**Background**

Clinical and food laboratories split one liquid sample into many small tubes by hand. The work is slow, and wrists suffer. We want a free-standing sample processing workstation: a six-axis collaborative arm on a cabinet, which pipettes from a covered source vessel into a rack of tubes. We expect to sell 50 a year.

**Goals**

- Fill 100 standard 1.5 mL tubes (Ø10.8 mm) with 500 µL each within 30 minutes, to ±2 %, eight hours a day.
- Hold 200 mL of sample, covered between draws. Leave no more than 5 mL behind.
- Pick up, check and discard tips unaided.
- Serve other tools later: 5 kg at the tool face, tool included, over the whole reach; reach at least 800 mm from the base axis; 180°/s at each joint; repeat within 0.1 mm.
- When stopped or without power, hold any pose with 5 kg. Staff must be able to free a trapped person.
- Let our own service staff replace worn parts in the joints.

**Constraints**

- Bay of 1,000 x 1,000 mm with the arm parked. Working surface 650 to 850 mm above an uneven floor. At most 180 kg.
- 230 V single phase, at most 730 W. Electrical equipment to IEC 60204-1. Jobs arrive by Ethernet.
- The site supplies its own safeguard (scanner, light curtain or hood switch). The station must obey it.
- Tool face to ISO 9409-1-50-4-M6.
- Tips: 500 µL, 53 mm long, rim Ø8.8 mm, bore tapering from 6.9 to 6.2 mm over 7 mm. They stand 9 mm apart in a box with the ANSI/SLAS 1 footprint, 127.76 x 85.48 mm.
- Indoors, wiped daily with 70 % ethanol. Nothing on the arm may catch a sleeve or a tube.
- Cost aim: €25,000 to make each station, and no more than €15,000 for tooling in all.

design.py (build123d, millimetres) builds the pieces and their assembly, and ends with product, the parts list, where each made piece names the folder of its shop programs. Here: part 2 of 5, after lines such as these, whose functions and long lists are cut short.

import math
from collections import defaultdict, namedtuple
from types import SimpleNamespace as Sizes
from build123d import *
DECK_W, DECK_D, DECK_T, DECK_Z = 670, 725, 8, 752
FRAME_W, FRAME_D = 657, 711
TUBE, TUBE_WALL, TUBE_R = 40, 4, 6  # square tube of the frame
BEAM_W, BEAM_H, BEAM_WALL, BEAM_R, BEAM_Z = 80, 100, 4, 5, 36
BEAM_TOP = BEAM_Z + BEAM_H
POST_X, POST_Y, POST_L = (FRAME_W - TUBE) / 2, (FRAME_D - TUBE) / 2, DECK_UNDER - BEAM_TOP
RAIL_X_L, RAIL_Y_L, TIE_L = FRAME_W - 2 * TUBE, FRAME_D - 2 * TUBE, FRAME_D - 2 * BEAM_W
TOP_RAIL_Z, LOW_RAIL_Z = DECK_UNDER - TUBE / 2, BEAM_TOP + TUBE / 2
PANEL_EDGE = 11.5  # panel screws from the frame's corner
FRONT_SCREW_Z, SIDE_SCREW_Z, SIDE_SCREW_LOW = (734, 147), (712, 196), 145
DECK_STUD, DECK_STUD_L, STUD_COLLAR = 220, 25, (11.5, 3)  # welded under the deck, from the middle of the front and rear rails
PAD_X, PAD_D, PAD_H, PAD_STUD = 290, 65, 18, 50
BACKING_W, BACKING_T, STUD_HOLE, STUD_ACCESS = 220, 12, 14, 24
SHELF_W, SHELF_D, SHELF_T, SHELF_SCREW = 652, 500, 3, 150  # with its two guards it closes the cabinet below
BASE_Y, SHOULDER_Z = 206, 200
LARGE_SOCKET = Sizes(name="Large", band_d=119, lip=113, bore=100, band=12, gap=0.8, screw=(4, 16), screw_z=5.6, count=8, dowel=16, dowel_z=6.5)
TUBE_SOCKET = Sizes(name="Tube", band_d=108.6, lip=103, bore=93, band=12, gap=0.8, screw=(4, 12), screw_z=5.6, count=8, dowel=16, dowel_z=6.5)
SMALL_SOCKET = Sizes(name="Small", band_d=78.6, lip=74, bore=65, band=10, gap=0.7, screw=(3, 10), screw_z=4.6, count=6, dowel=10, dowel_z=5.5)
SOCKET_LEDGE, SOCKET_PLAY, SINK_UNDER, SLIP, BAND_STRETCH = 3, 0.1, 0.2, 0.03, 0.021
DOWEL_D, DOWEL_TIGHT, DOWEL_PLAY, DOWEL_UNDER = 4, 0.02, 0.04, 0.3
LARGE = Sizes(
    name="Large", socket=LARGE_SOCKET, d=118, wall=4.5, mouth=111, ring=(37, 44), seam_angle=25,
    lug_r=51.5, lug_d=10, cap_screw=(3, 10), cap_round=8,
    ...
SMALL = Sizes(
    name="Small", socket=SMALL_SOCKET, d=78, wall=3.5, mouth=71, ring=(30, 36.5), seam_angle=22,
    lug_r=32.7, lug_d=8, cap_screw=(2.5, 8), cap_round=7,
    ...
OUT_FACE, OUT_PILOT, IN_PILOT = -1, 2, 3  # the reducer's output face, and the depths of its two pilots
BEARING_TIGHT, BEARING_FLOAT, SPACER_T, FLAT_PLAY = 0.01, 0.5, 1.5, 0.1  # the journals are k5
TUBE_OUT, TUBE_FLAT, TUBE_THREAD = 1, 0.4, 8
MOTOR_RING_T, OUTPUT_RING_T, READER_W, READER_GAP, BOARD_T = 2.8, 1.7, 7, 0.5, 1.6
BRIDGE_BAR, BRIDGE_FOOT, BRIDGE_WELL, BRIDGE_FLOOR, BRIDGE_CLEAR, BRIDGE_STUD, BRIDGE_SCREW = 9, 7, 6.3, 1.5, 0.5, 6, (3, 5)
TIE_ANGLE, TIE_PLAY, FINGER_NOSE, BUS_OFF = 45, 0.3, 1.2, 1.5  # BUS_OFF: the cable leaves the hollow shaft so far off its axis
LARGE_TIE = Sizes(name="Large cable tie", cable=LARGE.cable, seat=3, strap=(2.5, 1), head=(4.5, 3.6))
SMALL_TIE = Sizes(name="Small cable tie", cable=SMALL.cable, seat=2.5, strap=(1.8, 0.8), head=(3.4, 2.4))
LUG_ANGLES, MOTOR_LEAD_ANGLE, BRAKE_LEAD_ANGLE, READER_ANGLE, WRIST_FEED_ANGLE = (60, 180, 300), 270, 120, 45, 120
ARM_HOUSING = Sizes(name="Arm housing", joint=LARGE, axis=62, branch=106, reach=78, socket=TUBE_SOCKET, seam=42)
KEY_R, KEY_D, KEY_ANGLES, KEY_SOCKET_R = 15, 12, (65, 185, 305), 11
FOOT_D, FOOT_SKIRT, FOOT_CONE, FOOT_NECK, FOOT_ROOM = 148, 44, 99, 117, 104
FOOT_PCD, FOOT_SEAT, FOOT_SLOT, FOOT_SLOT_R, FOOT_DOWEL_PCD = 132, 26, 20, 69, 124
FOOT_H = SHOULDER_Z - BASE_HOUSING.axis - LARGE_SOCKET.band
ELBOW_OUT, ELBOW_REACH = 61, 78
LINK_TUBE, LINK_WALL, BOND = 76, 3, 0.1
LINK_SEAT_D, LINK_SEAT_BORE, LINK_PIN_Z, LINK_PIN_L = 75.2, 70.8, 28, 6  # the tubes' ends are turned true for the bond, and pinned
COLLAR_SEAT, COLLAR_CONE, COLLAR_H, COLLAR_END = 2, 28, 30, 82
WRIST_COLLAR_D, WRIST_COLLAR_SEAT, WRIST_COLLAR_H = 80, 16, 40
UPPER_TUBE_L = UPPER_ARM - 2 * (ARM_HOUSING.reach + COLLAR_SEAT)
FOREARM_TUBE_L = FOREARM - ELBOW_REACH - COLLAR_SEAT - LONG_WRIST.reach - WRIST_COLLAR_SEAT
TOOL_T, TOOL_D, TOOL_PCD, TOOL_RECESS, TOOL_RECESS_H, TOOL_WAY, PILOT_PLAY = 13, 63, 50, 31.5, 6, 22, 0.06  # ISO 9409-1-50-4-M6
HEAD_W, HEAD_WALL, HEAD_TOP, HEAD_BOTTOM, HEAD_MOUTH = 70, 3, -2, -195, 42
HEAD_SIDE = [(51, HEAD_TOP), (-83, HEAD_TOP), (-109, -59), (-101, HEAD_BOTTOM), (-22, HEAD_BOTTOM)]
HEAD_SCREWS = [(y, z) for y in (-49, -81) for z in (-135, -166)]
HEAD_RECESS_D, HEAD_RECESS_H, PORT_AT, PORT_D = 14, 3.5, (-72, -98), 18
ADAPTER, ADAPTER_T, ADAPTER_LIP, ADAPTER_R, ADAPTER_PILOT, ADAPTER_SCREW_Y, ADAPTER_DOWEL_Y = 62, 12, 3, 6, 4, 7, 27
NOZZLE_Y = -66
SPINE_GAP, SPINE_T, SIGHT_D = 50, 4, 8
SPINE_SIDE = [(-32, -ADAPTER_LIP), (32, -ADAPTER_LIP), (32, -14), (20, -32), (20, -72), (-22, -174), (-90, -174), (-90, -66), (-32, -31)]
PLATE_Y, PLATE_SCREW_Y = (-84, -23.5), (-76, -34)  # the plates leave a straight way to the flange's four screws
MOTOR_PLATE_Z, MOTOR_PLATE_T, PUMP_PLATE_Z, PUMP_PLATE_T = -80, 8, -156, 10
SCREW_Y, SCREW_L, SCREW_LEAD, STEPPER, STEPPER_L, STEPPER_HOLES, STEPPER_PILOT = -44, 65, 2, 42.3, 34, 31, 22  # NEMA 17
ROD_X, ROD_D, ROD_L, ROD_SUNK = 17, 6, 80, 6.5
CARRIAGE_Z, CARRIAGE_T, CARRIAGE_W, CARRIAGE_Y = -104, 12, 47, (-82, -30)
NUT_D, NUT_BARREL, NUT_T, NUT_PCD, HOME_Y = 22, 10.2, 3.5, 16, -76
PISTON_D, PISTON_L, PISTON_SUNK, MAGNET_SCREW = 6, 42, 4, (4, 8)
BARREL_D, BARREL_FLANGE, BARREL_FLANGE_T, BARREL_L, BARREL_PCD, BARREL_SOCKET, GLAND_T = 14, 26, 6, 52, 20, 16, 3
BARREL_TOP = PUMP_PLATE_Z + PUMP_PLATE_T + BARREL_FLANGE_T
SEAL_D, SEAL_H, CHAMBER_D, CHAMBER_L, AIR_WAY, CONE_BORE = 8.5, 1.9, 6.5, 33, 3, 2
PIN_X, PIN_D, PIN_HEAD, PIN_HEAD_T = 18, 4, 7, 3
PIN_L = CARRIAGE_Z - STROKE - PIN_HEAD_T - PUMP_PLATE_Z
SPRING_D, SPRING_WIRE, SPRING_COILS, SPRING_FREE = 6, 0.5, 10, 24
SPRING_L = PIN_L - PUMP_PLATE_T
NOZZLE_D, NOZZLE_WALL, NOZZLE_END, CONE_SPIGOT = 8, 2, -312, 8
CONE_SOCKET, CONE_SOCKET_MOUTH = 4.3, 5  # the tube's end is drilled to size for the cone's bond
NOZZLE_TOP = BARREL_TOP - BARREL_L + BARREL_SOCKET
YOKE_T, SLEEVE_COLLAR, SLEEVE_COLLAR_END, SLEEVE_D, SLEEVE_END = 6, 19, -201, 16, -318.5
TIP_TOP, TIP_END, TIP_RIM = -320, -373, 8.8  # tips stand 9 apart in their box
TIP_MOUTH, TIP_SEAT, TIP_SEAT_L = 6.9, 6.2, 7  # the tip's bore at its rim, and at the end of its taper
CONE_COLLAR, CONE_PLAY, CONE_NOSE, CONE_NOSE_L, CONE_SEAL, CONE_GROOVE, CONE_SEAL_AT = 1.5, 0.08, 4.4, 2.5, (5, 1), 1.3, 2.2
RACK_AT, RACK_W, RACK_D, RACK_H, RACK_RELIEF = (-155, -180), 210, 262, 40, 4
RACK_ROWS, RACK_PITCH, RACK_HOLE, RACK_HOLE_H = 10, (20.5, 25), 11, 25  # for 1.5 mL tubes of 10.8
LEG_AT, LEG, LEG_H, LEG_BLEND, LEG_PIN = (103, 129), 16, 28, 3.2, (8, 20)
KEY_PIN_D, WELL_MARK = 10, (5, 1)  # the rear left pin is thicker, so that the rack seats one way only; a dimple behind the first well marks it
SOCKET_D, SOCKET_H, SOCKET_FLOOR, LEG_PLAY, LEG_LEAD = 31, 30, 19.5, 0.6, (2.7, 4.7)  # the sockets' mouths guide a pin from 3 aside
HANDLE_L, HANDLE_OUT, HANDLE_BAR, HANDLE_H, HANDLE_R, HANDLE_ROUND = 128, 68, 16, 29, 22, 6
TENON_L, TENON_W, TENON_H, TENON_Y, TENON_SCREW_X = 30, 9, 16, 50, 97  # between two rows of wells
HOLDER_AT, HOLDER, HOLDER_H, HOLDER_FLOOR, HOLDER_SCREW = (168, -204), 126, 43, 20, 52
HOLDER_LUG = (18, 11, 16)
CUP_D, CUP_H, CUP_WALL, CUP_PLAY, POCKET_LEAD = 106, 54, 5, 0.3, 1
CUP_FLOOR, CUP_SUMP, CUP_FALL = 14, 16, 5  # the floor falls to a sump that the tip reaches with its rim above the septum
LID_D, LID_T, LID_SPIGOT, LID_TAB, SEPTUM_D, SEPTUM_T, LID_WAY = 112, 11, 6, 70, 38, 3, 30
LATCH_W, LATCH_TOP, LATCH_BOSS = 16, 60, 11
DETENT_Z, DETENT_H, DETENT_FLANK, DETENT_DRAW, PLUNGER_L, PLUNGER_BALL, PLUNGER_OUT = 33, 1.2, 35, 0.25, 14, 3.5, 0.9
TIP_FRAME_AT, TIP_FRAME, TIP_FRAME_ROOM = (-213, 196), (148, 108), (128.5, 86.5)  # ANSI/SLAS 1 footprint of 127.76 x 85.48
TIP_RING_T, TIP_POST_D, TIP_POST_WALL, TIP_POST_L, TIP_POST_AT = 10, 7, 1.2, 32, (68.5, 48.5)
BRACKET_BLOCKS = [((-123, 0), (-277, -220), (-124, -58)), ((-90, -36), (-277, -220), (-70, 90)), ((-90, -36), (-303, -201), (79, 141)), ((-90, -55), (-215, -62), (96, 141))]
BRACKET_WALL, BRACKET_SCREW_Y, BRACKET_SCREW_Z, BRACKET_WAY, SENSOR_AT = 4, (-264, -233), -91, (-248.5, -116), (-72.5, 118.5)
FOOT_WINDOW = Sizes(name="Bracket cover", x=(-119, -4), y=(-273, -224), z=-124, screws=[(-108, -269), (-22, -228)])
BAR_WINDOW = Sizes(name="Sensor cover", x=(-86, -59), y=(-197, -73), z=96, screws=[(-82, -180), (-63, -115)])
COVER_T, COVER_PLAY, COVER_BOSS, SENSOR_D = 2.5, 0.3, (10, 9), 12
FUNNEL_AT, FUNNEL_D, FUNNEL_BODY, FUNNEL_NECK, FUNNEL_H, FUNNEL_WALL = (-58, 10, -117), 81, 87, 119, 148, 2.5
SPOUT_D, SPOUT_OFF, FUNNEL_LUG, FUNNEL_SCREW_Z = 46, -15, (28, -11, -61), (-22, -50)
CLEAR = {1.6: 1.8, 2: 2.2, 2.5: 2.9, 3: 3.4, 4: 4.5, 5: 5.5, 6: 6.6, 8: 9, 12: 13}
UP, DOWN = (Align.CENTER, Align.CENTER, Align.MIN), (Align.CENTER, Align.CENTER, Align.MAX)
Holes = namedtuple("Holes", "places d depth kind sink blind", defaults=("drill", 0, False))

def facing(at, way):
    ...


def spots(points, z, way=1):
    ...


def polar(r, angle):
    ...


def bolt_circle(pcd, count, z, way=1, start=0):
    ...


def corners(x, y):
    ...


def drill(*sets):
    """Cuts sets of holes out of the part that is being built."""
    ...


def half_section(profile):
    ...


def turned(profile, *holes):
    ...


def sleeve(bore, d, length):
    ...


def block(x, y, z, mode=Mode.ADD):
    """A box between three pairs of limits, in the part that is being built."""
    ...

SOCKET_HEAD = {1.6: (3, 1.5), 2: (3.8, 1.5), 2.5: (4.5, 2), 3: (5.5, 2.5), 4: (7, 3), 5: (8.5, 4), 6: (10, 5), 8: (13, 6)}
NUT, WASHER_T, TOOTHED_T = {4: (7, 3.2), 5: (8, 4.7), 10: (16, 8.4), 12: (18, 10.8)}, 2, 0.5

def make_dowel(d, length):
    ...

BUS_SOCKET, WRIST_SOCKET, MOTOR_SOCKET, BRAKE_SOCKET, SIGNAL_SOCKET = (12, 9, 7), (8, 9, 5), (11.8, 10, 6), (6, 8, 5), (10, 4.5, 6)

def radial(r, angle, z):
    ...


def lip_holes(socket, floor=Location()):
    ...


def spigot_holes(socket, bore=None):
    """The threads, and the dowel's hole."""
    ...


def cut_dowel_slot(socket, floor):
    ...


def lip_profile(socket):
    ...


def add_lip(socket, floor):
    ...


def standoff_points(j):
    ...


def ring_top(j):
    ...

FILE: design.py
def output_flange_profile(j):
    """From the socket's floor: the spigot, a pilot on the reducer's output, and the output shaft's seat."""
    face, spigot = j.socket.band + OUT_FACE, (j.socket.bore - SOCKET_PLAY) / 2
    seat, pilot = (j.tube[0] + SLIP) / 2, j.out_d / 2 + 0.01
    return [(seat, 0, 0.3), (spigot, 0, 0.6), (spigot, face), (pilot + 3, face), (pilot + 3, face + OUT_PILOT), (pilot, face + OUT_PILOT, 0.3), (pilot, face), (seat, face, 0.5)]


def tube_screw_place(j, r):
    return radial(r, j.tube_screw_angle, (j.socket.band + OUT_FACE) / 2)


def output_flange_holes(j):
    """The screws to the reducer and their seats, the socket's threads and dowel, and the way to the output shaft's set screw with its thread."""
    face, bolts, start = j.socket.band + OUT_FACE, bolt_circle(j.out_pcd, j.gear_count, 0, -1), j.tube[0] / 2 + TUBE_THREAD
    return [Holes(bolts, CLEAR[j.out_screw[0]], face), Holes(bolts, SOCKET_HEAD[j.out_screw[0]][0] + 1, face - j.web, "flat", blind=True), *spigot_holes(j.socket),
            Holes([tube_screw_place(j, j.socket.bore / 2)], CLEAR[j.tube_screw[0]], j.socket.bore / 2 - start, blind=True),
            Holes([tube_screw_place(j, start)], j.tube_screw[0], TUBE_THREAD + 0.5, "tap")]


def make_large_output_flange():
    return turned(output_flange_profile(LARGE), *output_flange_holes(LARGE))


def make_small_output_flange():
    return turned(output_flange_profile(SMALL), *output_flange_holes(SMALL))


def output_shaft_profile(j):
    """From the socket's floor: the tube, the journal of the bearing that steadies it in the rotor shaft, a collar, and the encoder ring's pilot."""
    (d, wall), (journal, _, width) = j.tube, j.tail_bearing
    bearing, end = (t + j.socket.band for t in (j.tail_at, ring_top(j)))
    bore, seat, ring = d / 2 - wall, (journal + BEARING_TIGHT) / 2, end - OUTPUT_RING_T
    return [(bore, -TUBE_OUT, 0.3), (d / 2, -TUBE_OUT, 0.5), (d / 2, bearing - 1), (seat, bearing - 1, 0.5), (seat, bearing + width), (j.collar / 2, bearing + width),
            (j.collar / 2, ring), (d / 2, ring), (d / 2, end), (bore, end, 0.6)]


def output_shaft(j):
    r = j.tube[0] / 2
    with BuildPart() as shaft:
        revolve(half_section(output_shaft_profile(j)), Axis.Z)
        block((r - TUBE_FLAT, r), (-r, r), (-TUBE_OUT, j.socket.band + OUT_FACE - 1), Mode.SUBTRACT)  # for the set screw
    return shaft.part


def make_large_output_shaft():
    return output_shaft(LARGE)


def make_small_output_shaft():
    return output_shaft(SMALL)


def drive_board(j):
    with BuildPart() as board:
        with BuildSketch():
            Circle(j.board_d / 2)
            with Locations((j.board_notch + 10, 0)):  # the cable's way to the branch
                SlotOverall(20, j.cable + 3, mode=Mode.SUBTRACT)
            if j.board_d / 2 > j.lug_r - j.lug_d / 2:
                for angle in LUG_ANGLES:  # round the cap's pillars
                    with Locations(Rot(0, 0, angle) * Pos(j.lug_r + 5, 0)):
                        SlotCenterToCenter(10, j.lug_d + 1, mode=Mode.SUBTRACT)
                for angle in (MOTOR_LEAD_ANGLE, BRAKE_LEAD_ANGLE):  # the leads' ways to the top
                    with Locations(Rot(0, 0, angle) * Pos(j.lead_way + 5, 0)):
                        SlotCenterToCenter(10, j.lead_d, mode=Mode.SUBTRACT)
            Circle(j.board_hole / 2, mode=Mode.SUBTRACT)
            with Locations(*standoff_points(j)):
                Circle(1.6, mode=Mode.SUBTRACT)
        extrude(amount=BOARD_T)
    return board.part


def make_large_drive_board():
    return drive_board(LARGE)


def make_small_drive_board():
    return drive_board(SMALL)


def bus_socket(j):
    return ("Bus socket", BUS_SOCKET) if j is LARGE else ("Wrist bus socket", WRIST_SOCKET)


def board_sockets(j):
    """Radius and angle of the sockets, all on top: the bus from the shaft and to the branch, the fused feed to the wrists, the keys, motor and brake."""
    bend, depth = 3 * j.cable, bus_socket(j)[1][1]
    return Sizes(shaft=(bend - BUS_OFF + depth / 2, 180), branch=(branch_way(j) - bend - depth / 2, 0), wrists=(bend - BUS_OFF + WRIST_SOCKET[1] / 2, WRIST_FEED_ANGLE), keys=(KEY_SOCKET_R, 90),
                 motor=(j.plug_r, MOTOR_LEAD_ANGLE), brake=(j.lead_r + 1, BRAKE_LEAD_ANGLE))


def branch_way(j):
    return (j.casing_rear / 2 + j.d / 2 - j.wall) / 2 + 0.3


def bridge_ties(j, wrists):
    """Each tie and its place, from the board's top: on the bend out of the shaft, and on the bend down to the branch. wrists: the shaft carries the wrists' feed."""
    bend, socket = 3 * j.cable, bus_socket(j)[1]

    def on_bend(plug, size):
        return Pos(plug, 0, size[2] / 2 - bend) * Rot(0, TIE_ANGLE - 90, 0) * Pos(bend, 0, 0)

    tie = LARGE_TIE if j is LARGE else SMALL_TIE
    shaft = (SMALL_TIE, Rot(0, 0, WRIST_FEED_ANGLE - 180) * on_bend(BUS_OFF - bend, WRIST_SOCKET)) if wrists else (tie, on_bend(BUS_OFF - bend, socket))
    return [shaft, (tie, on_bend(branch_way(j) - bend, socket))]


def bridge_finger(tie, length):
    """In the tie's frame. A waist keeps the tie from sliding off."""
    (width, t), r = tie.strap, tie.cable / 2
    waist, rim = width / 2 + TIE_PLAY, t - TIE_PLAY / 2
    with BuildPart() as finger:
        block((r, r + tie.seat), (-r, r), (-waist, waist))
        for ends in ((-waist - FINGER_NOSE, -waist), (waist, length)):
            block((r, r + tie.seat + rim), (-r - rim, r + rim), ends)
    return finger.part


def cable_bridge(j, wrists=False):
    under, ties, feet = j.bridge_lift + BRIDGE_CLEAR, bridge_ties(j, wrists), standoff_points(j)
    top, (bore, eye), end = under + j.bridge_t, j.bridge_eye, j.board_notch + 2
    with BuildPart() as bridge:
        with BuildSketch(Plane.XY.offset(under)):
            with Locations((feet[0][0], 0)):
                SlotCenterToCenter(2 * feet[0][1], BRIDGE_BAR, rotation=90)
            with Locations(feet[1]):
                Circle(BRIDGE_BAR / 2)
                Rectangle(end - feet[1][0], BRIDGE_BAR, align=(Align.MIN, Align.CENTER))
            Circle(eye / 2)
            Circle(bore / 2, mode=Mode.SUBTRACT)
        extrude(amount=j.bridge_t)
        for tie, at in ties:
            add(at * bridge_finger(tie, 2 * top))
        split(bisect_by=Plane.XY.offset(top), keep=Keep.BOTTOM)
        with Locations(*spots(feet, under)):
            Cylinder(BRIDGE_FOOT / 2, BRIDGE_CLEAR, align=DOWN)
        drill(Holes(spots(feet, top), BRIDGE_WELL, top - j.bridge_lift - BRIDGE_FLOOR), Holes(spots(feet, top), CLEAR[3] + 0.2, top))
    return bridge.part


def make_large_cable_bridge():
    return cable_bridge(LARGE)


def make_elbow_cable_bridge():
    return cable_bridge(LARGE, wrists=True)


def make_small_cable_bridge():
    return cable_bridge(SMALL)


# ================================================================ arm: foot, elbow, tubes and tool flange
def foot_profile():
    lip = [(r, z + FOOT_H, *rest) for r, z, *rest in lip_profile(LARGE_SOCKET)]
    ledge = lip[-1][0]
    return [(FOOT_ROOM / 2, 0, 0.5), (FOOT_D / 2, 0, 1), (FOOT_D / 2, FOOT_SKIRT), (FOOT_NECK / 2, FOOT_CONE), (FOOT_NECK / 2, FOOT_H), *lip, (ledge, FOOT_H - 6), (FOOT_ROOM / 2, FOOT_H - 14)]


def foot_holes():
    return [Holes(bolt_circle(FOOT_PCD, 4, 0, -1, 45), CLEAR[8], FOOT_SEAT), Holes(bolt_circle(FOOT_DOWEL_PCD, 2, 0, -1), 7.98, 10, "ream", blind=True), lip_holes(LARGE_SOCKET, Pos(0, 0, FOOT_H))]


def make_arm_foot():
    with BuildPart() as foot:
        revolve(half_section(foot_profile()), Axis.Z)
        with BuildSketch(Plane.XY.offset(FOOT_SEAT)):  # recesses for the four bolts
            with PolarLocations(FOOT_SLOT_R + 10, 4, start_angle=45):
                SlotCenterToCenter(20, FOOT_SLOT)
        extrude(amount=FOOT_H, mode=Mode.SUBTRACT)
        cut_dowel_slot(LARGE_SOCKET, Pos(0, 0, FOOT_H))
        drill(*foot_holes())
    return foot.part


# The elbow leaves the third joint's socket, z = 0, toward -z and bends to +x.
ELBOW_FLOOR = Location(Plane((ELBOW_REACH, 0, -ELBOW_OUT), x_dir=(0, 0, 1), z_dir=(1, 0, 0)))


def elbow_body(radii):
    """A loft through round sections, one radius for each, at even steps round the bend."""
    with BuildPart() as body:
        for k, radius in enumerate(radii):
            turn = math.radians(90 * k / (len(radii) - 1))
            centre = Vector(ELBOW_REACH * (1 - math.cos(turn)), 0, -ELBOW_OUT * math.sin(turn))
            outward = Vector(-math.cos(turn), 0, -math.sin(turn))
            with BuildSketch(Plane(centre, x_dir=-outward, z_dir=(math.sin(turn), 0, -math.cos(turn)))):
                Circle(radius)
        loft()
    return body.part


ELBOW_SKIN = (58.5, 58.2, 57.2, 55.8, 54.3, 53.3, 53)
ELBOW_ROOM = (47.5, 50, 51.8, 51.3, 49.6, 46.7, 44)


def make_elbow():
    with BuildPart() as elbow:
        add(elbow_body(ELBOW_SKIN))
        add(elbow_body(ELBOW_ROOM), mode=Mode.SUBTRACT)
        add_lip(LARGE_SOCKET, Location())
        add_lip(TUBE_SOCKET, ELBOW_FLOOR)
        drill(lip_holes(LARGE_SOCKET), lip_holes(TUBE_SOCKET, ELBOW_FLOOR))
    return elbow.part


def tube_collar_profile():
    s, bore, seat = TUBE_SOCKET, LINK_TUBE / 2 - LINK_WALL, LINK_SEAT_D / 2 + BOND
    return [(bore, 0, 0.5), ((s.bore - SOCKET_PLAY) / 2, 0, 0.6), ((s.bore - SOCKET_PLAY) / 2, s.band), (ARM_HOUSING.branch / 2, s.band), (ARM_HOUSING.branch / 2, s.band + 1),
            (COLLAR_END / 2, COLLAR_CONE), (COLLAR_END / 2 - 1.5, COLLAR_H), (seat, COLLAR_H, 0.4), (seat, COLLAR_SEAT), (bore, COLLAR_SEAT)]


def tube_collar_holes():
    return spigot_holes(TUBE_SOCKET, LINK_SEAT_D)


def make_tube_collar():
    return turned(tube_collar_profile(), *tube_collar_holes())


WRIST_COLLAR_BORE = 50


def wrist_collar_profile():
    s, spigot, bore = SMALL_SOCKET, LINK_SEAT_BORE / 2 - BOND, LINK_TUBE / 2 - LINK_PIN_L
    return [(WRIST_COLLAR_BORE / 2, 0, 0.5), ((s.bore - SOCKET_PLAY) / 2, 0, 0.6), ((s.bore - SOCKET_PLAY) / 2, s.band), (WRIST_COLLAR_D / 2, s.band, 0.5), (WRIST_COLLAR_D / 2, WRIST_COLLAR_SEAT, 1.5),
            (spigot, WRIST_COLLAR_SEAT), (spigot, WRIST_COLLAR_H, 0.6), (bore, WRIST_COLLAR_H), (bore, WRIST_COLLAR_SEAT + 2), (WRIST_COLLAR_BORE / 2, s.band + 1)]


def wrist_collar_holes():
    cross_pin = Holes([radial(LINK_SEAT_BORE / 2, 180, LINK_PIN_Z)], DOWEL_D - DOWEL_TIGHT, LINK_PIN_L, "ream")
    return [*spigot_holes(SMALL_SOCKET, WRIST_COLLAR_BORE), cross_pin]


def make_wrist_collar():
    return turned(wrist_collar_profile(), *wrist_collar_holes())


def link_profile(length, wrist):
    """Turned where a tube collar takes it; at the wrist's end it is bored."""
    outside, bore, seat = LINK_TUBE / 2, LINK_TUBE / 2 - LINK_WALL, LINK_SEAT_D / 2
    collar, spigot = COLLAR_H - COLLAR_SEAT, WRIST_COLLAR_H - WRIST_COLLAR_SEAT + 1
    far = ([(outside, length), (LINK_SEAT_BORE / 2, length, 0.3), (LINK_SEAT_BORE / 2, length - spigot), (bore, length - spigot - 1)] if wrist else
           [(outside, length - collar - 1), (seat, length - collar), (seat, length, 0.5), (bore, length)])
    return [(bore, 0), (seat, 0, 0.5), (seat, collar), (outside, collar + 1), *far]


def link_holes(length, wrist):
    """Both lie in one line. Their dowels clock the collars to each other while the bond sets, and back it up."""
    near = TUBE_SOCKET.dowel_z - COLLAR_SEAT
    far = LINK_PIN_Z - WRIST_COLLAR_SEAT if wrist else near
    return Holes([radial(LINK_TUBE / 2, 0, z) for z in (near, length - far)], DOWEL_D + DOWEL_TIGHT, LINK_WALL + 0.5, "ream")


def make_upper_arm_tube():
    return turned(link_profile(UPPER_TUBE_L, False), link_holes(UPPER_TUBE_L, False))


def make_forearm_tube():
    return turned(link_profile(FOREARM_TUBE_L, True), link_holes(FOREARM_TUBE_L, True))


def tool_flange_profile():
    """The tool's face is z = 0."""
    lip = [(r, z + TOOL_T, *rest) for r, z, *rest in lip_profile(SMALL_SOCKET)[:-1]]
    return [(TOOL_RECESS / 2, 0, 0.4), (TOOL_D / 2, 0, 0.5), (TOOL_D / 2, 6), (SMALL.d / 2, 10), (SMALL.d / 2, TOOL_T), *lip, (TOOL_WAY / 2, TOOL_T, 0.5), (TOOL_WAY / 2, TOOL_RECESS_H), (TOOL_RECESS / 2, TOOL_RECESS_H)]


TOOL_DOWEL = polar(TOOL_PCD / 2, 90)


def tool_flange_holes():
    return [Holes(bolt_circle(TOOL_PCD, 4, 0, -1, 45), 6, TOOL_T, "tap"), Holes(spots([TOOL_DOWEL], 0, -1), 6, 6, "ream", blind=True), lip_holes(SMALL_SOCKET, Pos(0, 0, TOOL_T))]


def make_tool_flange():
    with BuildPart() as flange:
        revolve(half_section(tool_flange_profile()), Axis.Z)
        cut_dowel_slot(SMALL_SOCKET, Pos(0, 0, TOOL_T))
        drill(*tool_flange_holes())
    return flange.part


# ================================================================ pipetting head
def side_places(points, x=SPINE_GAP / 2):
    """Places on both sides of the head, at (y, z)."""
    return [facing((side * x, y, z), (side, 0, 0)) for side in (-1, 1) for y, z in points]


ADAPTER_SCREWS, ADAPTER_DOWELS = ([(side * y, -(ADAPTER_T + ADAPTER_LIP) / 2) for side in (-1, 1)] for y in (ADAPTER_SCREW_Y, ADAPTER_DOWEL_Y))
ADAPTER_SEAT, ADAPTER_DOWEL_L = 5.5, 10


def adapter_holes():
    bolts = bolt_circle(TOOL_PCD, 4, -ADAPTER_T, -1, 45)
    return [Holes(bolts, CLEAR[6], ADAPTER_T), Holes(bolts, 11, ADAPTER_T - ADAPTER_SEAT, "flat", blind=True), Holes(spots([(0, 0)], ADAPTER_PILOT), TOOL_WAY, ADAPTER_PILOT + ADAPTER_T),
            Holes(spots([TOOL_DOWEL], 0), 5.98, 7, "ream", blind=True), Holes(side_places(ADAPTER_SCREWS), 4, 8.2, "tap", blind=True),
            Holes(side_places(ADAPTER_DOWELS), DOWEL_D - DOWEL_TIGHT, ADAPTER_DOWEL_L - SPINE_T, "ream", blind=True)]


def make_head_adapter():
    with BuildPart() as plate:
        with BuildSketch():
            RectangleRounded(ADAPTER, ADAPTER, ADAPTER_R)
        extrude(amount=-ADAPTER_LIP)
        with BuildSketch():
            Rectangle(SPINE_GAP, ADAPTER)
        extrude(amount=-ADAPTER_T)
        pilot = (TOOL_RECESS - PILOT_PLAY) / 2  # ISO 9409-1-50-4-M6
        revolve(half_section([(0, 0), (pilot, 0), (pilot, ADAPTER_PILOT, 0.5), (0, ADAPTER_PILOT)]), Axis.Z)
        drill(*adapter_holes())
    return plate.part


HEAD_BOARD, HEAD_BOARD_AT, HEAD_BOARD_SCREWS, HEAD_BOARD_LIFT = (38, 54), (1, -44), [(-7, 22.5), (9, -22.5)], 15
HEAD_BOARD_SOCKETS = Sizes(bus=(5, 21), motor=(-15.5, -6), home=(-15.5, -19))
MOTOR_PLATE_SCREWS = [(y, MOTOR_PLATE_Z + MOTOR_PLATE_T / 2) for y in PLATE_SCREW_Y]
PUMP_PLATE_SCREWS = [(y, PUMP_PLATE_Z + PUMP_PLATE_T / 2) for y in PLATE_SCREW_Y]
# The board hangs with its bus socket downward. The cable runs down the right spine, is tied to it through two holes, and loops up into the plug
HEAD_BOARD_POINTS = [(HEAD_BOARD_AT[0] - y, HEAD_BOARD_AT[1] - z) for y, z in HEAD_BOARD_SCREWS]
HEAD_TIE, HEAD_TIE_AT, TIE_HOLE = Sizes(**{**vars(SMALL_TIE), "name": "Head cable tie", "seat": SPINE_T}), (HEAD_BOARD_AT[0] - HEAD_BOARD_SOCKETS.bus[0], -58), 4


def spine_holes():
    return [Holes(spots(HEAD_SCREWS, SPINE_T), 3, SPINE_T, "tap"), Holes(spots(ADAPTER_DOWELS, SPINE_T), DOWEL_D + DOWEL_PLAY, SPINE_T, "ream")]


def make_head_spine():
    """Drawn flat: its x and y are the head's y and z"""
    with BuildPart() as spine:
        with BuildSketch() as outline:
            Polygon(*SPINE_SIDE[::-1], align=None)
            fillet(outline.vertices(), 3)
            with Locations(*ADAPTER_SCREWS, *MOTOR_PLATE_SCREWS, *PUMP_PLATE_SCREWS):
                Circle(CLEAR[4] / 2, mode=Mode.SUBTRACT)
            with Locations(*HEAD_BOARD_POINTS):
                Circle(CLEAR[3] / 2, mode=Mode.SUBTRACT)
            with Locations(PORT_AT):  # shows the carriage, and keeps a finger from it
                Circle(SIGHT_D / 2, mode=Mode.SUBTRACT)
            with Locations(HEAD_TIE_AT):
                with GridLocations(2 * HEAD_TIE.cable, 0, 2, 1):
                    Circle(TIE_HOLE / 2, mode=Mode.SUBTRACT)
        extrude(amount=SPINE_T, dir=(0, 0, 1))
        drill(*spine_holes())
    return spine.part


RODS = [(side * ROD_X, SCREW_Y) for side in (-1, 1)]
PINS = [(side * PIN_X, NOZZLE_Y) for side in (-1, 1)]
STEPPER_POINTS = [(x, SCREW_Y + y) for x, y in corners(STEPPER_HOLES / 2, STEPPER_HOLES / 2)]
BARREL_POINTS = [(0, NOZZLE_Y + side * BARREL_PCD / 2) for side in (-1, 1)]
NUT_POINTS = [(side * NUT_PCD / 2, SCREW_Y) for side in (-1, 1)]


def plate_side_holes(t):
    return Holes(side_places([(y, t / 2) for y in PLATE_SCREW_Y]), 4, 8.2, "tap", blind=True)


def motor_plate_holes():
    t = MOTOR_PLATE_T
    return [Holes(spots([(0, SCREW_Y)], t), STEPPER_PILOT + 0.2, t), Holes(spots(STEPPER_POINTS, t), CLEAR[3], t), Holes(spots(RODS, t), ROD_D + 0.02, t, "ream"),
            Holes(spots([(0, HOME_Y)], t), 5, t, "tap"), plate_side_holes(t)]


def pump_plate_holes():
    t = PUMP_PLATE_T
    return [Holes(spots([(0, NOZZLE_Y)], t), BARREL_D + 0.1, t, "ream"), Holes(spots(RODS, t), ROD_D - 0.02, ROD_SUNK, "ream", blind=True), Holes(spots(PINS, t), PIN_D + 0.1, t, "ream"),
            Holes(spots(BARREL_POINTS, t), 3, t, "tap"), plate_side_holes(t)]


def head_plate(width, ends, t, holes):
    with BuildPart() as plate:
        with BuildSketch():
            with Locations((0, sum(ends) / 2)):
                RectangleRounded(width, ends[1] - ends[0], 2)
        extrude(amount=t)
        drill(*holes)
    return plate.part


def make_motor_plate():
    return head_plate(SPINE_GAP, PLATE_Y, MOTOR_PLATE_T, motor_plate_holes())


def make_pump_plate():
    return head_plate(SPINE_GAP, PLATE_Y, PUMP_PLATE_T, pump_plate_holes())


def carriage_holes():
    t = CARRIAGE_T
    return [Holes(spots([(0, SCREW_Y)], t), NUT_BARREL + 0.2, t), Holes(spots(RODS, t), ROD_D + 0.1, t, "ream"), Holes(spots(NUT_POINTS, t), 3, t, "tap"),
            Holes(spots([(0, NOZZLE_Y)], t), CLEAR[3], t), Holes(spots([(0, HOME_Y)], t), 4, t, "tap"),
            Holes(spots([(0, NOZZLE_Y)], 0, -1), PISTON_D + 0.2, PISTON_SUNK, "flat", blind=True)]


def make_carriage():
    return head_plate(CARRIAGE_W, CARRIAGE_Y, CARRIAGE_T, carriage_holes())


def stepper_threads():
    return Holes(spots(corners(STEPPER_HOLES / 2, STEPPER_HOLES / 2), 0), 3, 4.5)


def make_stepper():
    with BuildPart() as motor:
        Box(STEPPER, STEPPER, STEPPER_L, align=DOWN)
        chamfer(motor.edges().filter_by(Axis.Z), 4.5)
        Cylinder(STEPPER_PILOT / 2, 2, align=UP)
        drill(Holes(spots([(0, 0)], 2), 8.2, 9), stepper_threads())
    return motor.part


def make_lead_screw():
    return turned([(0, -6.8), (4, -6.8), (4, SCREW_L, 0.8), (0, SCREW_L)])


def make_lead_nut():
    return turned([(4.05, -10), (NUT_BARREL / 2, -10), (NUT_BARREL / 2, 0), (NUT_D / 2, 0), (NUT_D / 2, NUT_T), (NUT_BARREL / 2, NUT_T), (NUT_BARREL / 2, NUT_T + 1.5), (4.05, NUT_T + 1.5)],
                  Holes(bolt_circle(NUT_PCD, 4, NUT_T), 3.5, NUT_T))


HOME_SWITCH_L = 25


def make_home_switch():
    return make_dowel(5, HOME_SWITCH_L)


def make_home_magnet():
    d, length = MAGNET_SCREW
    with BuildPart() as magnet:
        with BuildSketch():
            RegularPolygon(NUT[d][0] / 2, 6, major_radius=False)
        extrude(amount=NUT[d][1])
        Cylinder(d / 2, length, align=DOWN)
    return magnet.part


def piston_profile():
    return [(0, -PISTON_L), (PISTON_D / 2 - 0.6, -PISTON_L), (PISTON_D / 2, 1.5 - PISTON_L), (PISTON_D / 2, PISTON_SUNK, 0.3), (0, PISTON_SUNK)]


def piston_holes():
    return [Holes(spots([(0, 0)], PISTON_SUNK), 3, 5.2, "tap", blind=True)]


def make_piston():
    return turned(piston_profile(), *piston_holes())


def barrel_profile():
    """From its top: the O-ring's seat, the chamber, the air way and the nozzle's socket."""
    chamber, floor, socket = CHAMBER_D / 2, -CHAMBER_L, BARREL_SOCKET - BARREL_L
    return [(SEAL_D / 2, 0), (BARREL_FLANGE / 2, 0, 0.3), (BARREL_FLANGE / 2, -BARREL_FLANGE_T), (BARREL_D / 2, -BARREL_FLANGE_T), (BARREL_D / 2, -BARREL_L, 0.5), (NOZZLE_D / 2 + 0.05, -BARREL_L),
            (NOZZLE_D / 2 + 0.05, socket), (AIR_WAY / 2, socket), (AIR_WAY / 2, floor), (chamber, floor), (chamber, -SEAL_H), (SEAL_D / 2, -SEAL_H)]


def barrel_holes(z=0, t=BARREL_FLANGE_T):
    return [Holes(bolt_circle(BARREL_PCD, 2, z, start=90), CLEAR[3], t)]


def make_barrel():
    return turned(barrel_profile(), *barrel_holes())


def gland_profile():
    return [(PISTON_D / 2 + 0.1, 0), (BARREL_FLANGE / 2, 0), (BARREL_FLANGE / 2, GLAND_T, 0.3), (PISTON_D / 2 + 0.1, GLAND_T)]


def make_gland():
    return turned(gland_profile(), *barrel_holes(GLAND_T, GLAND_T))


def make_o_ring(bore, cord):
    with BuildPart() as ring:
        Torus((bore + cord) / 2, cord / 2)
    return ring.part


def cone_socket():
    return Holes(spots([(0, 0)], 0, -1), CONE_SOCKET, CONE_SPIGOT + 0.5, sink=CONE_SOCKET_MOUTH, blind=True)


def make_nozzle_tube():
    with BuildPart() as tube:
        add(sleeve(NOZZLE_D - 2 * NOZZLE_WALL, NOZZLE_D, NOZZLE_TOP - NOZZLE_END))
        drill(cone_socket())
    return tube.part


CONE_SEAL_Z = TIP_TOP - CONE_SEAL_AT - NOZZLE_END

def tip_cone_profile():
    spigot, start = (CONE_SOCKET - BOND) / 2, TIP_TOP - NOZZLE_END
    wide, narrow, end = (TIP_MOUTH - CONE_PLAY) / 2, (TIP_SEAT - CONE_PLAY) / 2, start - TIP_SEAT_L - CONE_NOSE_L
    return [(CONE_BORE / 2, end), (CONE_NOSE / 2, end), (narrow, start - TIP_SEAT_L), (wide, start), (wide, -CONE_COLLAR - 0.5), (NOZZLE_D / 2, -CONE_COLLAR), (NOZZLE_D / 2, 0),
            (spigot, 0), (spigot, CONE_SPIGOT, 0.3), (CONE_BORE / 2, CONE_SPIGOT)]


def make_tip_cone():
    with BuildPart() as cone:
        revolve(half_section(tip_cone_profile()), Axis.Z)
        with Locations((0, 0, CONE_SEAL_Z - CONE_GROOVE / 2)):  # the O-ring's groove
            add(sleeve(CONE_SEAL[0], NOZZLE_D, CONE_GROOVE), mode=Mode.SUBTRACT)
    return cone.part


def make_pipette_tip():
    end = TIP_END - TIP_TOP
    return turned([(TIP_MOUTH / 2, 0), (TIP_RIM / 2, 0), (3.5, -21), (3, -21.5), (1.1, end), (0.5, end), (2.55, -21.3), (3.05, -20.5), (TIP_SEAT / 2, -TIP_SEAT_L)])


def ejector_pin_profile():
    return [(0, 0), (PIN_D / 2, 0), (PIN_D / 2, PIN_L), (PIN_HEAD / 2, PIN_L), (PIN_HEAD / 2, PIN_L + PIN_HEAD_T, 0.5), (0, PIN_L + PIN_HEAD_T)]


def ejector_pin_holes():
    return [Holes(spots([(0, 0)], 0, -1), 2.5, 5, "tap", blind=True)]


def make_ejector_pin():
    return turned(ejector_pin_profile(), *ejector_pin_holes())


def make_ejector_spring():
    return sleeve(SPRING_D - 2 * SPRING_WIRE, SPRING_D, SPRING_L)


def make_ejector_sleeve():
    """From the top of its yoke."""
    collar, end, step = SLEEVE_COLLAR_END - PUMP_PLATE_Z, SLEEVE_END - PUMP_PLATE_Z, BARREL_TOP - BARREL_L - 1 - PUMP_PLATE_Z
    with BuildPart() as ejector:
        with BuildSketch():
            SlotCenterToCenter(2 * PIN_X, 10)
            Circle(SLEEVE_COLLAR / 2 + 2)
        extrude(amount=-YOKE_T)
        revolve(half_section([(0, 0), (SLEEVE_COLLAR / 2, 0), (SLEEVE_COLLAR / 2, collar, 1), (SLEEVE_D / 2, collar), (SLEEVE_D / 2, end + 6), (5.6, end), (0, end)]), Axis.Z)
        drill(Holes([Location()], BARREL_D + 0.8, -step), Holes([Location()], NOZZLE_D + 0.8, -end - 3), Holes([Location()], TIP_MOUTH + 0.7, -end),
              Holes(spots([(x, 0) for x, _ in PINS], 0), CLEAR[2.5], YOKE_T))
    return ejector.part


def make_head_board():
    with BuildPart() as board:
        with BuildSketch():
            Rectangle(*HEAD_BOARD)
            with Locations(*HEAD_BOARD_SCREWS):
                Circle(1.6, mode=Mode.SUBTRACT)
        extrude(amount=BOARD_T)
    return board.part


def head_outline(x, inset=0):
    with BuildSketch(Plane.YZ.offset(x)) as side:
        Polygon(*HEAD_SIDE, align=None)
        if inset:
            offset(amount=-inset, kind=Kind.INTERSECTION)
    return side.sketch


def add_casing_bosses(side):
    places = [facing((side * HEAD_W / 2, y, z), (side, 0, 0)) for y, z in HEAD_SCREWS]
    depth = HEAD_W / 2 - SPINE_GAP / 2 - SPINE_T
    with Locations(*places):
        Cylinder(HEAD_RECESS_D / 2 + 2, depth, align=DOWN)
    drill(Holes(places, HEAD_RECESS_D, HEAD_RECESS_H), Holes(places, CLEAR[3] + 0.2, depth))


HEAD_SLOT = SLEEVE_COLLAR + 1.2


def make_head_casing():
    with BuildPart() as casing:
        extrude(head_outline(-HEAD_W / 2), HEAD_W, dir=(1, 0, 0))
        extrude(head_outline(HEAD_WALL - HEAD_W / 2, HEAD_WALL), HEAD_W, dir=(1, 0, 0), mode=Mode.SUBTRACT)
        block((HEAD_WALL - HEAD_W / 2, HEAD_W), (-HEAD_MOUTH, HEAD_MOUTH), (HEAD_TOP - 2 * HEAD_WALL, 0), Mode.SUBTRACT)
        with BuildSketch(Plane.XY.offset(HEAD_BOTTOM)):
            with Locations((HEAD_W / 2, NOZZLE_Y)):
                SlotCenterToCenter(HEAD_W, HEAD_SLOT)
        extrude(amount=HEAD_WALL, mode=Mode.SUBTRACT)
        add_casing_bosses(-1)
        drill(Holes([facing((-HEAD_W / 2, *PORT_AT), (-1, 0, 0))], PORT_D, HEAD_WALL))
    return casing.part


def make_head_cover():
    """The casing's right side, with a tongue that closes the nozzle's slot"""
    play, inner = 0.3, HEAD_W / 2 - HEAD_WALL
    with BuildPart() as cover:
        extrude(head_outline(inner, HEAD_WALL + play), HEAD_WALL, dir=(1, 0, 0))
        block((inner, HEAD_W / 2), (play - HEAD_MOUTH, HEAD_MOUTH - play), (HEAD_TOP - 2 * HEAD_WALL, HEAD_TOP))
        block((4, HEAD_W / 2), (NOZZLE_Y - HEAD_SLOT / 2 + play, NOZZLE_Y + HEAD_SLOT / 2 - play), (HEAD_BOTTOM, HEAD_BOTTOM + HEAD_WALL + 1))
        drill(Holes(spots([(0, NOZZLE_Y)], HEAD_BOTTOM, -1), HEAD_SLOT, 2 * HEAD_WALL))
        add_casing_bosses(1)
    return cover.part


# ================================================================ fixtures
*PLAIN_LEGS, KEY_LEG = corners(*LEG_AT)


def rack_holes():
    first = -(RACK_ROWS - 1) / 2
    wells = [((first + i) * RACK_PITCH[0], (first + k) * RACK_PITCH[1]) for k in range(RACK_ROWS) for i in range(RACK_ROWS)]
    return [Holes(spots(wells, RACK_H), RACK_HOLE, RACK_HOLE_H, blind=True),
            *(Holes(spots(legs, 0, -1), d - 0.05, LEG_PIN[1] / 2, "ream", blind=True) for legs, d in ((PLAIN_LEGS, LEG_PIN[0]), ([KEY_LEG], KEY_PIN_D))),
            Holes(spots(corners(TENON_SCREW_X, TENON_Y), RACK_RELIEF + TENON_H, -1), 4, 10.2, "tap", blind=True),
            Holes([facing((wells[0][0], RACK_D / 2, (LEG_H + RACK_H) / 2), (0, 1, 0))], *WELL_MARK, blind=True)]


def rack_outline(blend):
    with BuildSketch() as outline:
        Rectangle(RACK_W, RACK_D)
        with Locations(*corners(*LEG_AT)):
            Rectangle(LEG, LEG)
        if blend:
            fillet([v for v in outline.vertices() if math.isclose(abs(v.X), RACK_W / 2) or math.isclose(abs(v.Y), RACK_D / 2)], blend)
    return outline.sketch


def make_rack():
    with BuildPart() as rack:
        extrude(rack_outline(LEG_BLEND), LEG_H)
        block((-RACK_W / 2, RACK_W / 2), (-RACK_D / 2, RACK_D / 2), (LEG_H, RACK_H))
        with BuildSketch():  # the four legs stand out below
            Rectangle(2 * RACK_W, 2 * RACK_D)
            with Locations(*corners(*LEG_AT)):
                Rectangle(LEG, LEG, mode=Mode.SUBTRACT)
        extrude(amount=RACK_RELIEF, mode=Mode.SUBTRACT)
        with BuildSketch():  # seats of the handles' tenons
            with Locations(*corners(RACK_W / 2, TENON_Y)):
                SlotOverall(2 * TENON_L + 1, TENON_W + 1)
        extrude(amount=RACK_RELIEF + TENON_H, mode=Mode.SUBTRACT)
        drill(*rack_holes())
    return rack.part


def make_rack_handle():
    """From the rack's right side and its underside."""
    with BuildPart() as handle:
        with BuildSketch():
            RectangleRounded(2 * HANDLE_OUT, HANDLE_L, HANDLE_R)
            RectangleRounded(2 * (HANDLE_OUT - HANDLE_BAR), HANDLE_L - 2 * HANDLE_BAR, 2, mode=Mode.SUBTRACT)
        extrude(amount=HANDLE_H)
        ends = handle.faces().filter_by(Plane.XY)
        fillet([edge for face in ends for edge in face.outer_wire().edges()], HANDLE_ROUND)
        split(bisect_by=Plane.YZ, keep=Keep.TOP)
        with BuildSketch():  # tenons
            with Locations((0, TENON_Y), (0, -TENON_Y)):
                SlotOverall(2 * TENON_L, TENON_W)
            Rectangle(TENON_L, HANDLE_L, align=(Align.MAX, Align.CENTER), mode=Mode.INTERSECT)
        extrude(amount=TENON_H)
        drill(Holes(spots([(TENON_SCREW_X - RACK_W / 2, side * TENON_Y) for side in (-1, 1)], 0, -1), CLEAR[4], TENON_H))
    return handle.part


def rack_socket_profile(pin):
    bore, (wider, deep) = (pin + LEG_PLAY) / 2, LEG_LEAD
    return [(0, 0), (SOCKET_D / 2, 0), (SOCKET_D / 2, SOCKET_H, 0.6), (bore + wider, SOCKET_H), (bore, SOCKET_H - deep), (bore, SOCKET_FLOOR), (0, SOCKET_FLOOR)]


def rack_socket_thread():
    return Holes(spots([(0, 0)], 0, -1), 5, SOCKET_FLOOR, "tap")


def make_rack_socket():
    return turned(rack_socket_profile(LEG_PIN[0]), rack_socket_thread())


def make_rack_key_socket():
    return turned(rack_socket_profile(KEY_PIN_D), rack_socket_thread())


LATCH_Y = -(HOLDER + HOLDER_LUG[1]) / 2


def holder_holes():
    return [Holes(spots(corners(HOLDER_SCREW, HOLDER_SCREW), 0, -1), 5, 13.5, "tap", blind=True), Holes(spots([(0, LATCH_Y)], 0, -1), CLEAR[3], HOLDER_LUG[2], sink=7.2),
            Holes([facing((0, -HOLDER / 2, DETENT_Z), (0, -1, 0))], LATCH_BOSS + 1, (HOLDER - CUP_D) / 2 + 0.5)]


def holder_outline(blend):
    width, out, _ = HOLDER_LUG
    with BuildSketch() as outline:
        Rectangle(HOLDER, HOLDER)
        with Locations((0, LATCH_Y)):
            Rectangle(width, out)
        if blend:
            fillet([v for v in outline.vertices() if math.isclose(v.Y, -HOLDER / 2) and abs(v.X) < width], blend)
    return outline.sketch


def make_holder_block():
    with BuildPart() as holder:
        extrude(holder_outline(LEG_BLEND), HOLDER_LUG[2])
        Box(HOLDER, HOLDER, HOLDER_H, align=UP)
        drill(Holes(spots([(0, 0)], HOLDER_H), CUP_D + 2 * CUP_PLAY, HOLDER_H - HOLDER_FLOOR, sink=CUP_D + 2 * (CUP_PLAY + POCKET_LEAD)), *holder_holes())
    return holder.part


def cup_profile():
    inside = CUP_D / 2 - CUP_WALL
    return [(0, 0), (CUP_D / 2, 0, 1.5), (CUP_D / 2, CUP_H), (inside, CUP_H, 0.6), (inside, CUP_FLOOR + CUP_FALL), (CUP_SUMP / 2, CUP_FLOOR), (0, CUP_FLOOR)]


def cup_groove():
    z, half = DETENT_Z + DETENT_DRAW - HOLDER_FLOOR, DETENT_H / math.tan(math.radians(DETENT_FLANK))
    return [(CUP_D / 2, z - half), (CUP_D / 2 - DETENT_H, z), (CUP_D / 2, z + half)]


def make_sample_cup():
    with BuildPart() as cup:
        revolve(half_section(cup_profile()), Axis.Z)
        revolve(half_section(cup_groove()), Axis.Z, mode=Mode.SUBTRACT)
    return cup.part


def lid_outline():
    with BuildSketch() as outline:
        Circle(LID_D / 2)
        Polygon((LID_D / 2 - 10, -20), (LID_TAB, -3), (LID_TAB, 3), (LID_D / 2 - 10, 20), align=None)
        fillet([v for v in outline.vertices() if LID_D / 4 < v.X < LID_TAB - 1], 8)
    return outline.sketch


def make_cup_lid():
    with BuildPart() as lid:
        extrude(lid_outline(), LID_T)
        Cylinder(CUP_D / 2 - CUP_WALL - 0.3, LID_SPIGOT, align=DOWN)
        drill(Holes(spots([(0, 0)], LID_T), SEPTUM_D, SEPTUM_T), Holes(spots([(0, 0)], LID_T), LID_WAY, LID_T + LID_SPIGOT))
    return lid.part


def make_septum():
    """Its skirt, 3 per cent larger than the lid's opening"""
    skirt = 0.515 * LID_WAY
    with BuildPart() as septum:
        revolve(half_section([(0, SEPTUM_T - 0.8), (skirt - 2.5, SEPTUM_T - 0.8), (skirt - 2.5, -7), (skirt, -7, 1), (skirt, 0), (SEPTUM_D / 2, 0), (SEPTUM_D / 2, SEPTUM_T), (0, SEPTUM_T)]), Axis.Z)
        with PolarLocations(0, 2, angular_range=180):
            Box(22, 0.2, SEPTUM_T, align=UP, mode=Mode.SUBTRACT)
    return septum.part


LATCH_NOSE = -CUP_D / 2 - 1.5
PLUNGER_SEAT = facing((0, LATCH_NOSE, DETENT_Z), (0, 1, 0))
BALL_Y = CUP_PLAY - CUP_D / 2 + DETENT_H - PLUNGER_BALL / 2 / math.cos(math.radians(DETENT_FLANK)) - DETENT_DRAW * math.tan(math.radians(DETENT_FLANK))


def make_cup_latch():
    """In the holder block's frame. Its ball plunger is screwed in and set from the front, and presses the cup down and against the far side of the pocket."""
    front, back, foot = -HOLDER / 2 - HOLDER_LUG[1], -HOLDER / 2, HOLDER_LUG[2]
    with BuildPart() as latch:
        block((-LATCH_W / 2, LATCH_W / 2), (front, LATCH_NOSE), (foot, LATCH_TOP))
        fillet(latch.edges().filter_by(Axis.X).group_by(Axis.Z)[-1], 6)
        block((-LATCH_W, LATCH_W), (back, 0), (0, HOLDER_H + 0.3), Mode.SUBTRACT)
        block((0, LATCH_W + 3), (back - 3, back), (foot + 6, HOLDER_H + 3))
        block((LATCH_W - 2, LATCH_W + 3), (back - 7, back), (foot + 4, HOLDER_H + 5))  # the rib that steadies it
        with Locations(PLUNGER_SEAT):  # carries the plunger through the block's wall
            Cylinder(LATCH_BOSS / 2, LATCH_NOSE - back, align=DOWN)
        drill(Holes(spots([(0, LATCH_Y)], foot, -1), 4, 5), Holes(spots([(0, LATCH_Y)], foot, -1), CLEAR[3], 8), Holes([PLUNGER_SEAT], 7, 10))
        drill(Holes([PLUNGER_SEAT], CLEAR[6], LATCH_NOSE - front))  # through the front, for the plunger and its driver
    return latch.part


def make_ball_plunger():
    with BuildPart() as plunger:
        Cylinder(3, PLUNGER_L, align=DOWN)
        with Locations((0, 0, PLUNGER_OUT - PLUNGER_BALL / 2)):
            Sphere(PLUNGER_BALL / 2)
        block((-3, 3), (-0.5, 0.5), (-PLUNGER_L, 1.5 - PLUNGER_L), Mode.SUBTRACT)  # the driver's slot
    return plunger.part


def tip_ring_holes(upper):
    places = spots(corners(*TIP_POST_AT), 0, -1)
    return [Holes(places, 4, 6.1, "tap", blind=True) if upper else Holes(places, CLEAR[4], TIP_RING_T)]


def tip_ring(upper):
    with BuildPart() as ring:
        with BuildSketch():
            RectangleRounded(*TIP_FRAME, 4)
            RectangleRounded(*TIP_FRAME_ROOM, 3, mode=Mode.SUBTRACT)
        extrude(amount=TIP_RING_T)
        drill(*tip_ring_holes(upper))
    return ring.part


def make_lower_tip_ring():
    return tip_ring(False)


def make_upper_tip_ring():
    return tip_ring(True)


def make_tip_post():
    return sleeve(TIP_POST_D - 2 * TIP_POST_WALL, TIP_POST_D, TIP_POST_L)


BRACKET_INSERTS = [facing((0, y, BRACKET_SCREW_Z), (1, 0, 0)) for y in BRACKET_SCREW_Y]
BRACKET_BUSH_D, BRACKET_BUSH_L = 8.5, 3
BRACKET_BUSH = facing((BRACKET_BUSH_L, *BRACKET_WAY), (1, 0, 0))
SENSOR_PLACE = facing((SENSOR_AT[0], BRACKET_BLOCKS[-1][1][1], SENSOR_AT[1]), (0, 1, 0))


SENSOR_NUT = SENSOR_PLACE * Pos(0, 0, -BRACKET_WALL)


def window_inserts(window):
    return spots(window.screws, window.z + COVER_T, -1)


def make_side_bracket():
    """Hollow, for the sensor's cable. Every chamber is in sight from one of its two windows."""
    boss, tall = COVER_BOSS
    with BuildPart() as bracket:
        for limits in BRACKET_BLOCKS:
            block(*limits)
        for limits in BRACKET_BLOCKS:
            block(*((low + BRACKET_WALL, high - BRACKET_WALL) for low, high in limits), Mode.SUBTRACT)
        for window in (FOOT_WINDOW, BAR_WINDOW):
            block(window.x, window.y, (window.z, window.z + BRACKET_WALL), Mode.SUBTRACT)
            with Locations(*window_inserts(window)):
                Cylinder(boss / 2, tall, align=DOWN)
            drill(Holes(window_inserts(window), 4, 5), Holes(window_inserts(window), CLEAR[3], tall))
        with Locations(*BRACKET_INSERTS):
            Cylinder(8, 18, align=DOWN)
        with Locations(BRACKET_BUSH):  # guards the cable in the panel's hole
            Cylinder(BRACKET_BUSH_D / 2, BRACKET_BUSH_L, align=DOWN)
        with BuildSketch(Plane(SENSOR_NUT)):  # keeps the sensor's nut from turning
            Circle(NUT[SENSOR_D][0] / 2 + 3.5)
            RegularPolygon(NUT[SENSOR_D][0] / 2 + COVER_PLAY, 6, major_radius=False, mode=Mode.SUBTRACT)
        extrude(amount=-4)
        drill(Holes(BRACKET_INSERTS, 7, 10), Holes(BRACKET_INSERTS, CLEAR[6], 18), Holes([SENSOR_PLACE], SENSOR_D + 2 * COVER_PLAY, BRACKET_WALL),
              Holes([BRACKET_BUSH], 5.5, BRACKET_BUSH_L + BRACKET_WALL + 1))
    return bracket.part


def window_cover(window):
    with BuildPart() as cover:
        block(*((low + COVER_PLAY, high - COVER_PLAY) for low, high in (window.x, window.y)), (window.z, window.z + COVER_T))
        drill(Holes(spots(window.screws, window.z, -1), CLEAR[3] + 0.2, COVER_T))
    return cover.part


def make_bracket_cover():
    return window_cover(FOOT_WINDOW)


def make_sensor_cover():
    return window_cover(BAR_WINDOW)


def make_tip_sensor():
    return turned([(0, -30), (SENSOR_D / 2, -30, 1), (SENSOR_D / 2, 0), (7.5, 0), (7.5, 1.5, 0.4), (0, 1.5)])


FUNNEL_INSERTS = [facing((-FUNNEL_AT[0], 0, z), (1, 0, 0)) for z in FUNNEL_SCREW_Z]


def funnel_body(wall):
    with BuildPart() as body:
        Cylinder(FUNNEL_D / 2 - wall, FUNNEL_BODY, align=DOWN)
        with BuildSketch(Plane.XY.offset(-FUNNEL_BODY)):
            Circle(FUNNEL_D / 2 - wall)
        with BuildSketch(Plane((SPOUT_OFF, 0, -FUNNEL_NECK))):
            Circle(SPOUT_D / 2 + (2 if not wall else -wall))
        loft()
        with Locations((SPOUT_OFF, 0, -FUNNEL_NECK)):
            Cylinder(SPOUT_D / 2 - wall, FUNNEL_H - FUNNEL_NECK, align=DOWN)
    return body.part


def make_funnel():
    """From the middle of its mouth."""
    width, top, bottom = FUNNEL_LUG
    with BuildPart() as funnel:
        add(funnel_body(0))
        block((0, -FUNNEL_AT[0]), (-width / 2, width / 2), (bottom, top))
        add(funnel_body(FUNNEL_WALL), mode=Mode.SUBTRACT)
        drill(Holes(FUNNEL_INSERTS, 5, 6), Holes(FUNNEL_INSERTS, CLEAR[4], 9))
    return funnel.part


# ================================================================ cabinet
def frame_tube(length, holes, width=TUBE, height=TUBE, wall=TUBE_WALL, r=TUBE_R):
    """Along x, about its middle."""
    with BuildPart() as tube:
        with BuildSketch(Plane.YZ):
            RectangleRounded(width, height, r)
            RectangleRounded(width - 2 * wall, height - 2 * wall, r - wall, mode=Mode.SUBTRACT)
        extrude(amount=length / 2, both=True)
        drill(*holes)
    return tube.part


def outer_taps(points):
    """Threads for the panels' screws in the tube's -y side, at (x, z)."""
    return Holes([facing((x, -TUBE / 2, z), (0, -1, 0)) for x, z in points], 4, TUBE_WALL, "tap")


def top_taps(xs, d):
    return Holes(spots([(x, 0) for x in xs], TUBE / 2), d, TUBE_WALL, "tap")


def post_holes(hand):
    """The post lies along x. Its -y side carries the front or rear panel, its top or underside the side panel."""
    middle, edge = BEAM_TOP + POST_L / 2, TUBE / 2 - PANEL_EDGE
    return [outer_taps([(z - middle, hand * edge) for z in FRONT_SCREW_Z]), Holes(spots([(z - middle, -edge) for z in SIDE_SCREW_Z], hand * TUBE / 2, hand), 4, TUBE_WALL, "tap")]


STUD_HOLES = [Holes(spots([(-DECK_STUD, 0), (DECK_STUD, 0)], side * TUBE / 2, side), d, TUBE_WALL) for side, d in ((1, STUD_HOLE), (-1, STUD_ACCESS))]  # the lower ones admit the socket wrench
BRACKET_RAIL_Z = DECK_Z + BRACKET_SCREW_Z
# Each tube of the frame
FRAME_TUBES = {
    "Left post": (POST_L, post_holes(1)),
    "Right post": (POST_L, post_holes(-1)),
    "Front rail": (RAIL_X_L, [outer_taps([(0, FRONT_SCREW_Z[0] - TOP_RAIL_Z)]), *STUD_HOLES]),
    "Side rail": (RAIL_Y_L, [outer_taps([(0, SIDE_SCREW_Z[0] - TOP_RAIL_Z)])]),
    "Low rail": (RAIL_Y_L, [outer_taps([(0, SIDE_SCREW_LOW - LOW_RAIL_Z)]), top_taps((-SHELF_SCREW, SHELF_SCREW), 4)]),
    "Bracket rail": (RAIL_Y_L, [Holes([facing((-y, side * TUBE / 2, 0), (0, side, 0)) for y in BRACKET_SCREW_Y], d, TUBE_WALL) for side, d in ((-1, CLEAR[6]), (1, 12))]),
    "Arm rail": (RAIL_X_L, []),
    "Tie rail": (TIE_L, [Holes(spots([(0, 0)], -TUBE / 2, -1), 4, TUBE_WALL)]),
}


def make_left_post():
    return frame_tube(*FRAME_TUBES["Left post"])


def make_right_post():
    return frame_tube(*FRAME_TUBES["Right post"])


def make_front_rail():
    return frame_tube(*FRAME_TUBES["Front rail"])


def make_side_rail():
    return frame_tube(*FRAME_TUBES["Side rail"])


def make_low_rail():
    return frame_tube(*FRAME_TUBES["Low rail"])


def make_bracket_rail():
    return frame_tube(*FRAME_TUBES["Bracket rail"])


def make_arm_rail():
    return frame_tube(*FRAME_TUBES["Arm rail"])


def make_tie_rail():
    return frame_tube(*FRAME_TUBES["Tie rail"])


def beam_holes():
    return [Holes(spots([(-PAD_X, 0), (PAD_X, 0)], -BEAM_H / 2, -1), CLEAR[12], BEAM_WALL)]


def make_base_beam():
    return frame_tube(FRAME_W, beam_holes(), BEAM_W, BEAM_H, BEAM_WALL, BEAM_R)


def make_levelling_foot():
    r = PAD_D / 2
    return turned([(0, 0), (r - 4, 0, 1.5), (r - 4, 7), (r, 7, 1.5), (r, PAD_H - 2, 2.5), (11, PAD_H), (11, PAD_H + 5, 1), (6, PAD_H + 5), (6, PAD_H + PAD_STUD, 1), (0, PAD_H + PAD_STUD)])


def flat_plate(width, depth, t, cut, holes=(), r=2):
    """cut: the diameter and the middles of each set of holes that the laser cuts."""
    with BuildPart() as plate:
        with BuildSketch():
            RectangleRounded(width, depth, r)
            for d, points in cut:
                with Locations(*points):
                    Circle(d / 2, mode=Mode.SUBTRACT)
        extrude(amount=t)
        drill(*holes)
    return plate.part


def around(at, points):
    return [(at[0] + x, at[1] + y) for x, y in points]


DECK_STUDS = corners(DECK_STUD, POST_Y)
FOOT_BOLTS, FOOT_DOWELS = [polar(FOOT_PCD / 2, 45 + 90 * k) for k in range(4)], [polar(FOOT_DOWEL_PCD / 2, a) for a in (0, 180)]
RACK_SOCKETS, HOLDER_SCREWS, TIP_POSTS = around(RACK_AT, corners(*LEG_AT)), around(HOLDER_AT, corners(HOLDER_SCREW, HOLDER_SCREW)), around(TIP_FRAME_AT, corners(*TIP_POST_AT))


def deck_holes():
    return [Holes(spots(RACK_SOCKETS + HOLDER_SCREWS, DECK_T), CLEAR[5], DECK_T), Holes(spots(TIP_POSTS, DECK_T), CLEAR[4], DECK_T),
            Holes(spots(around((0, BASE_Y), FOOT_DOWELS[:1]), DECK_T), 8.02, DECK_T, "ream")]
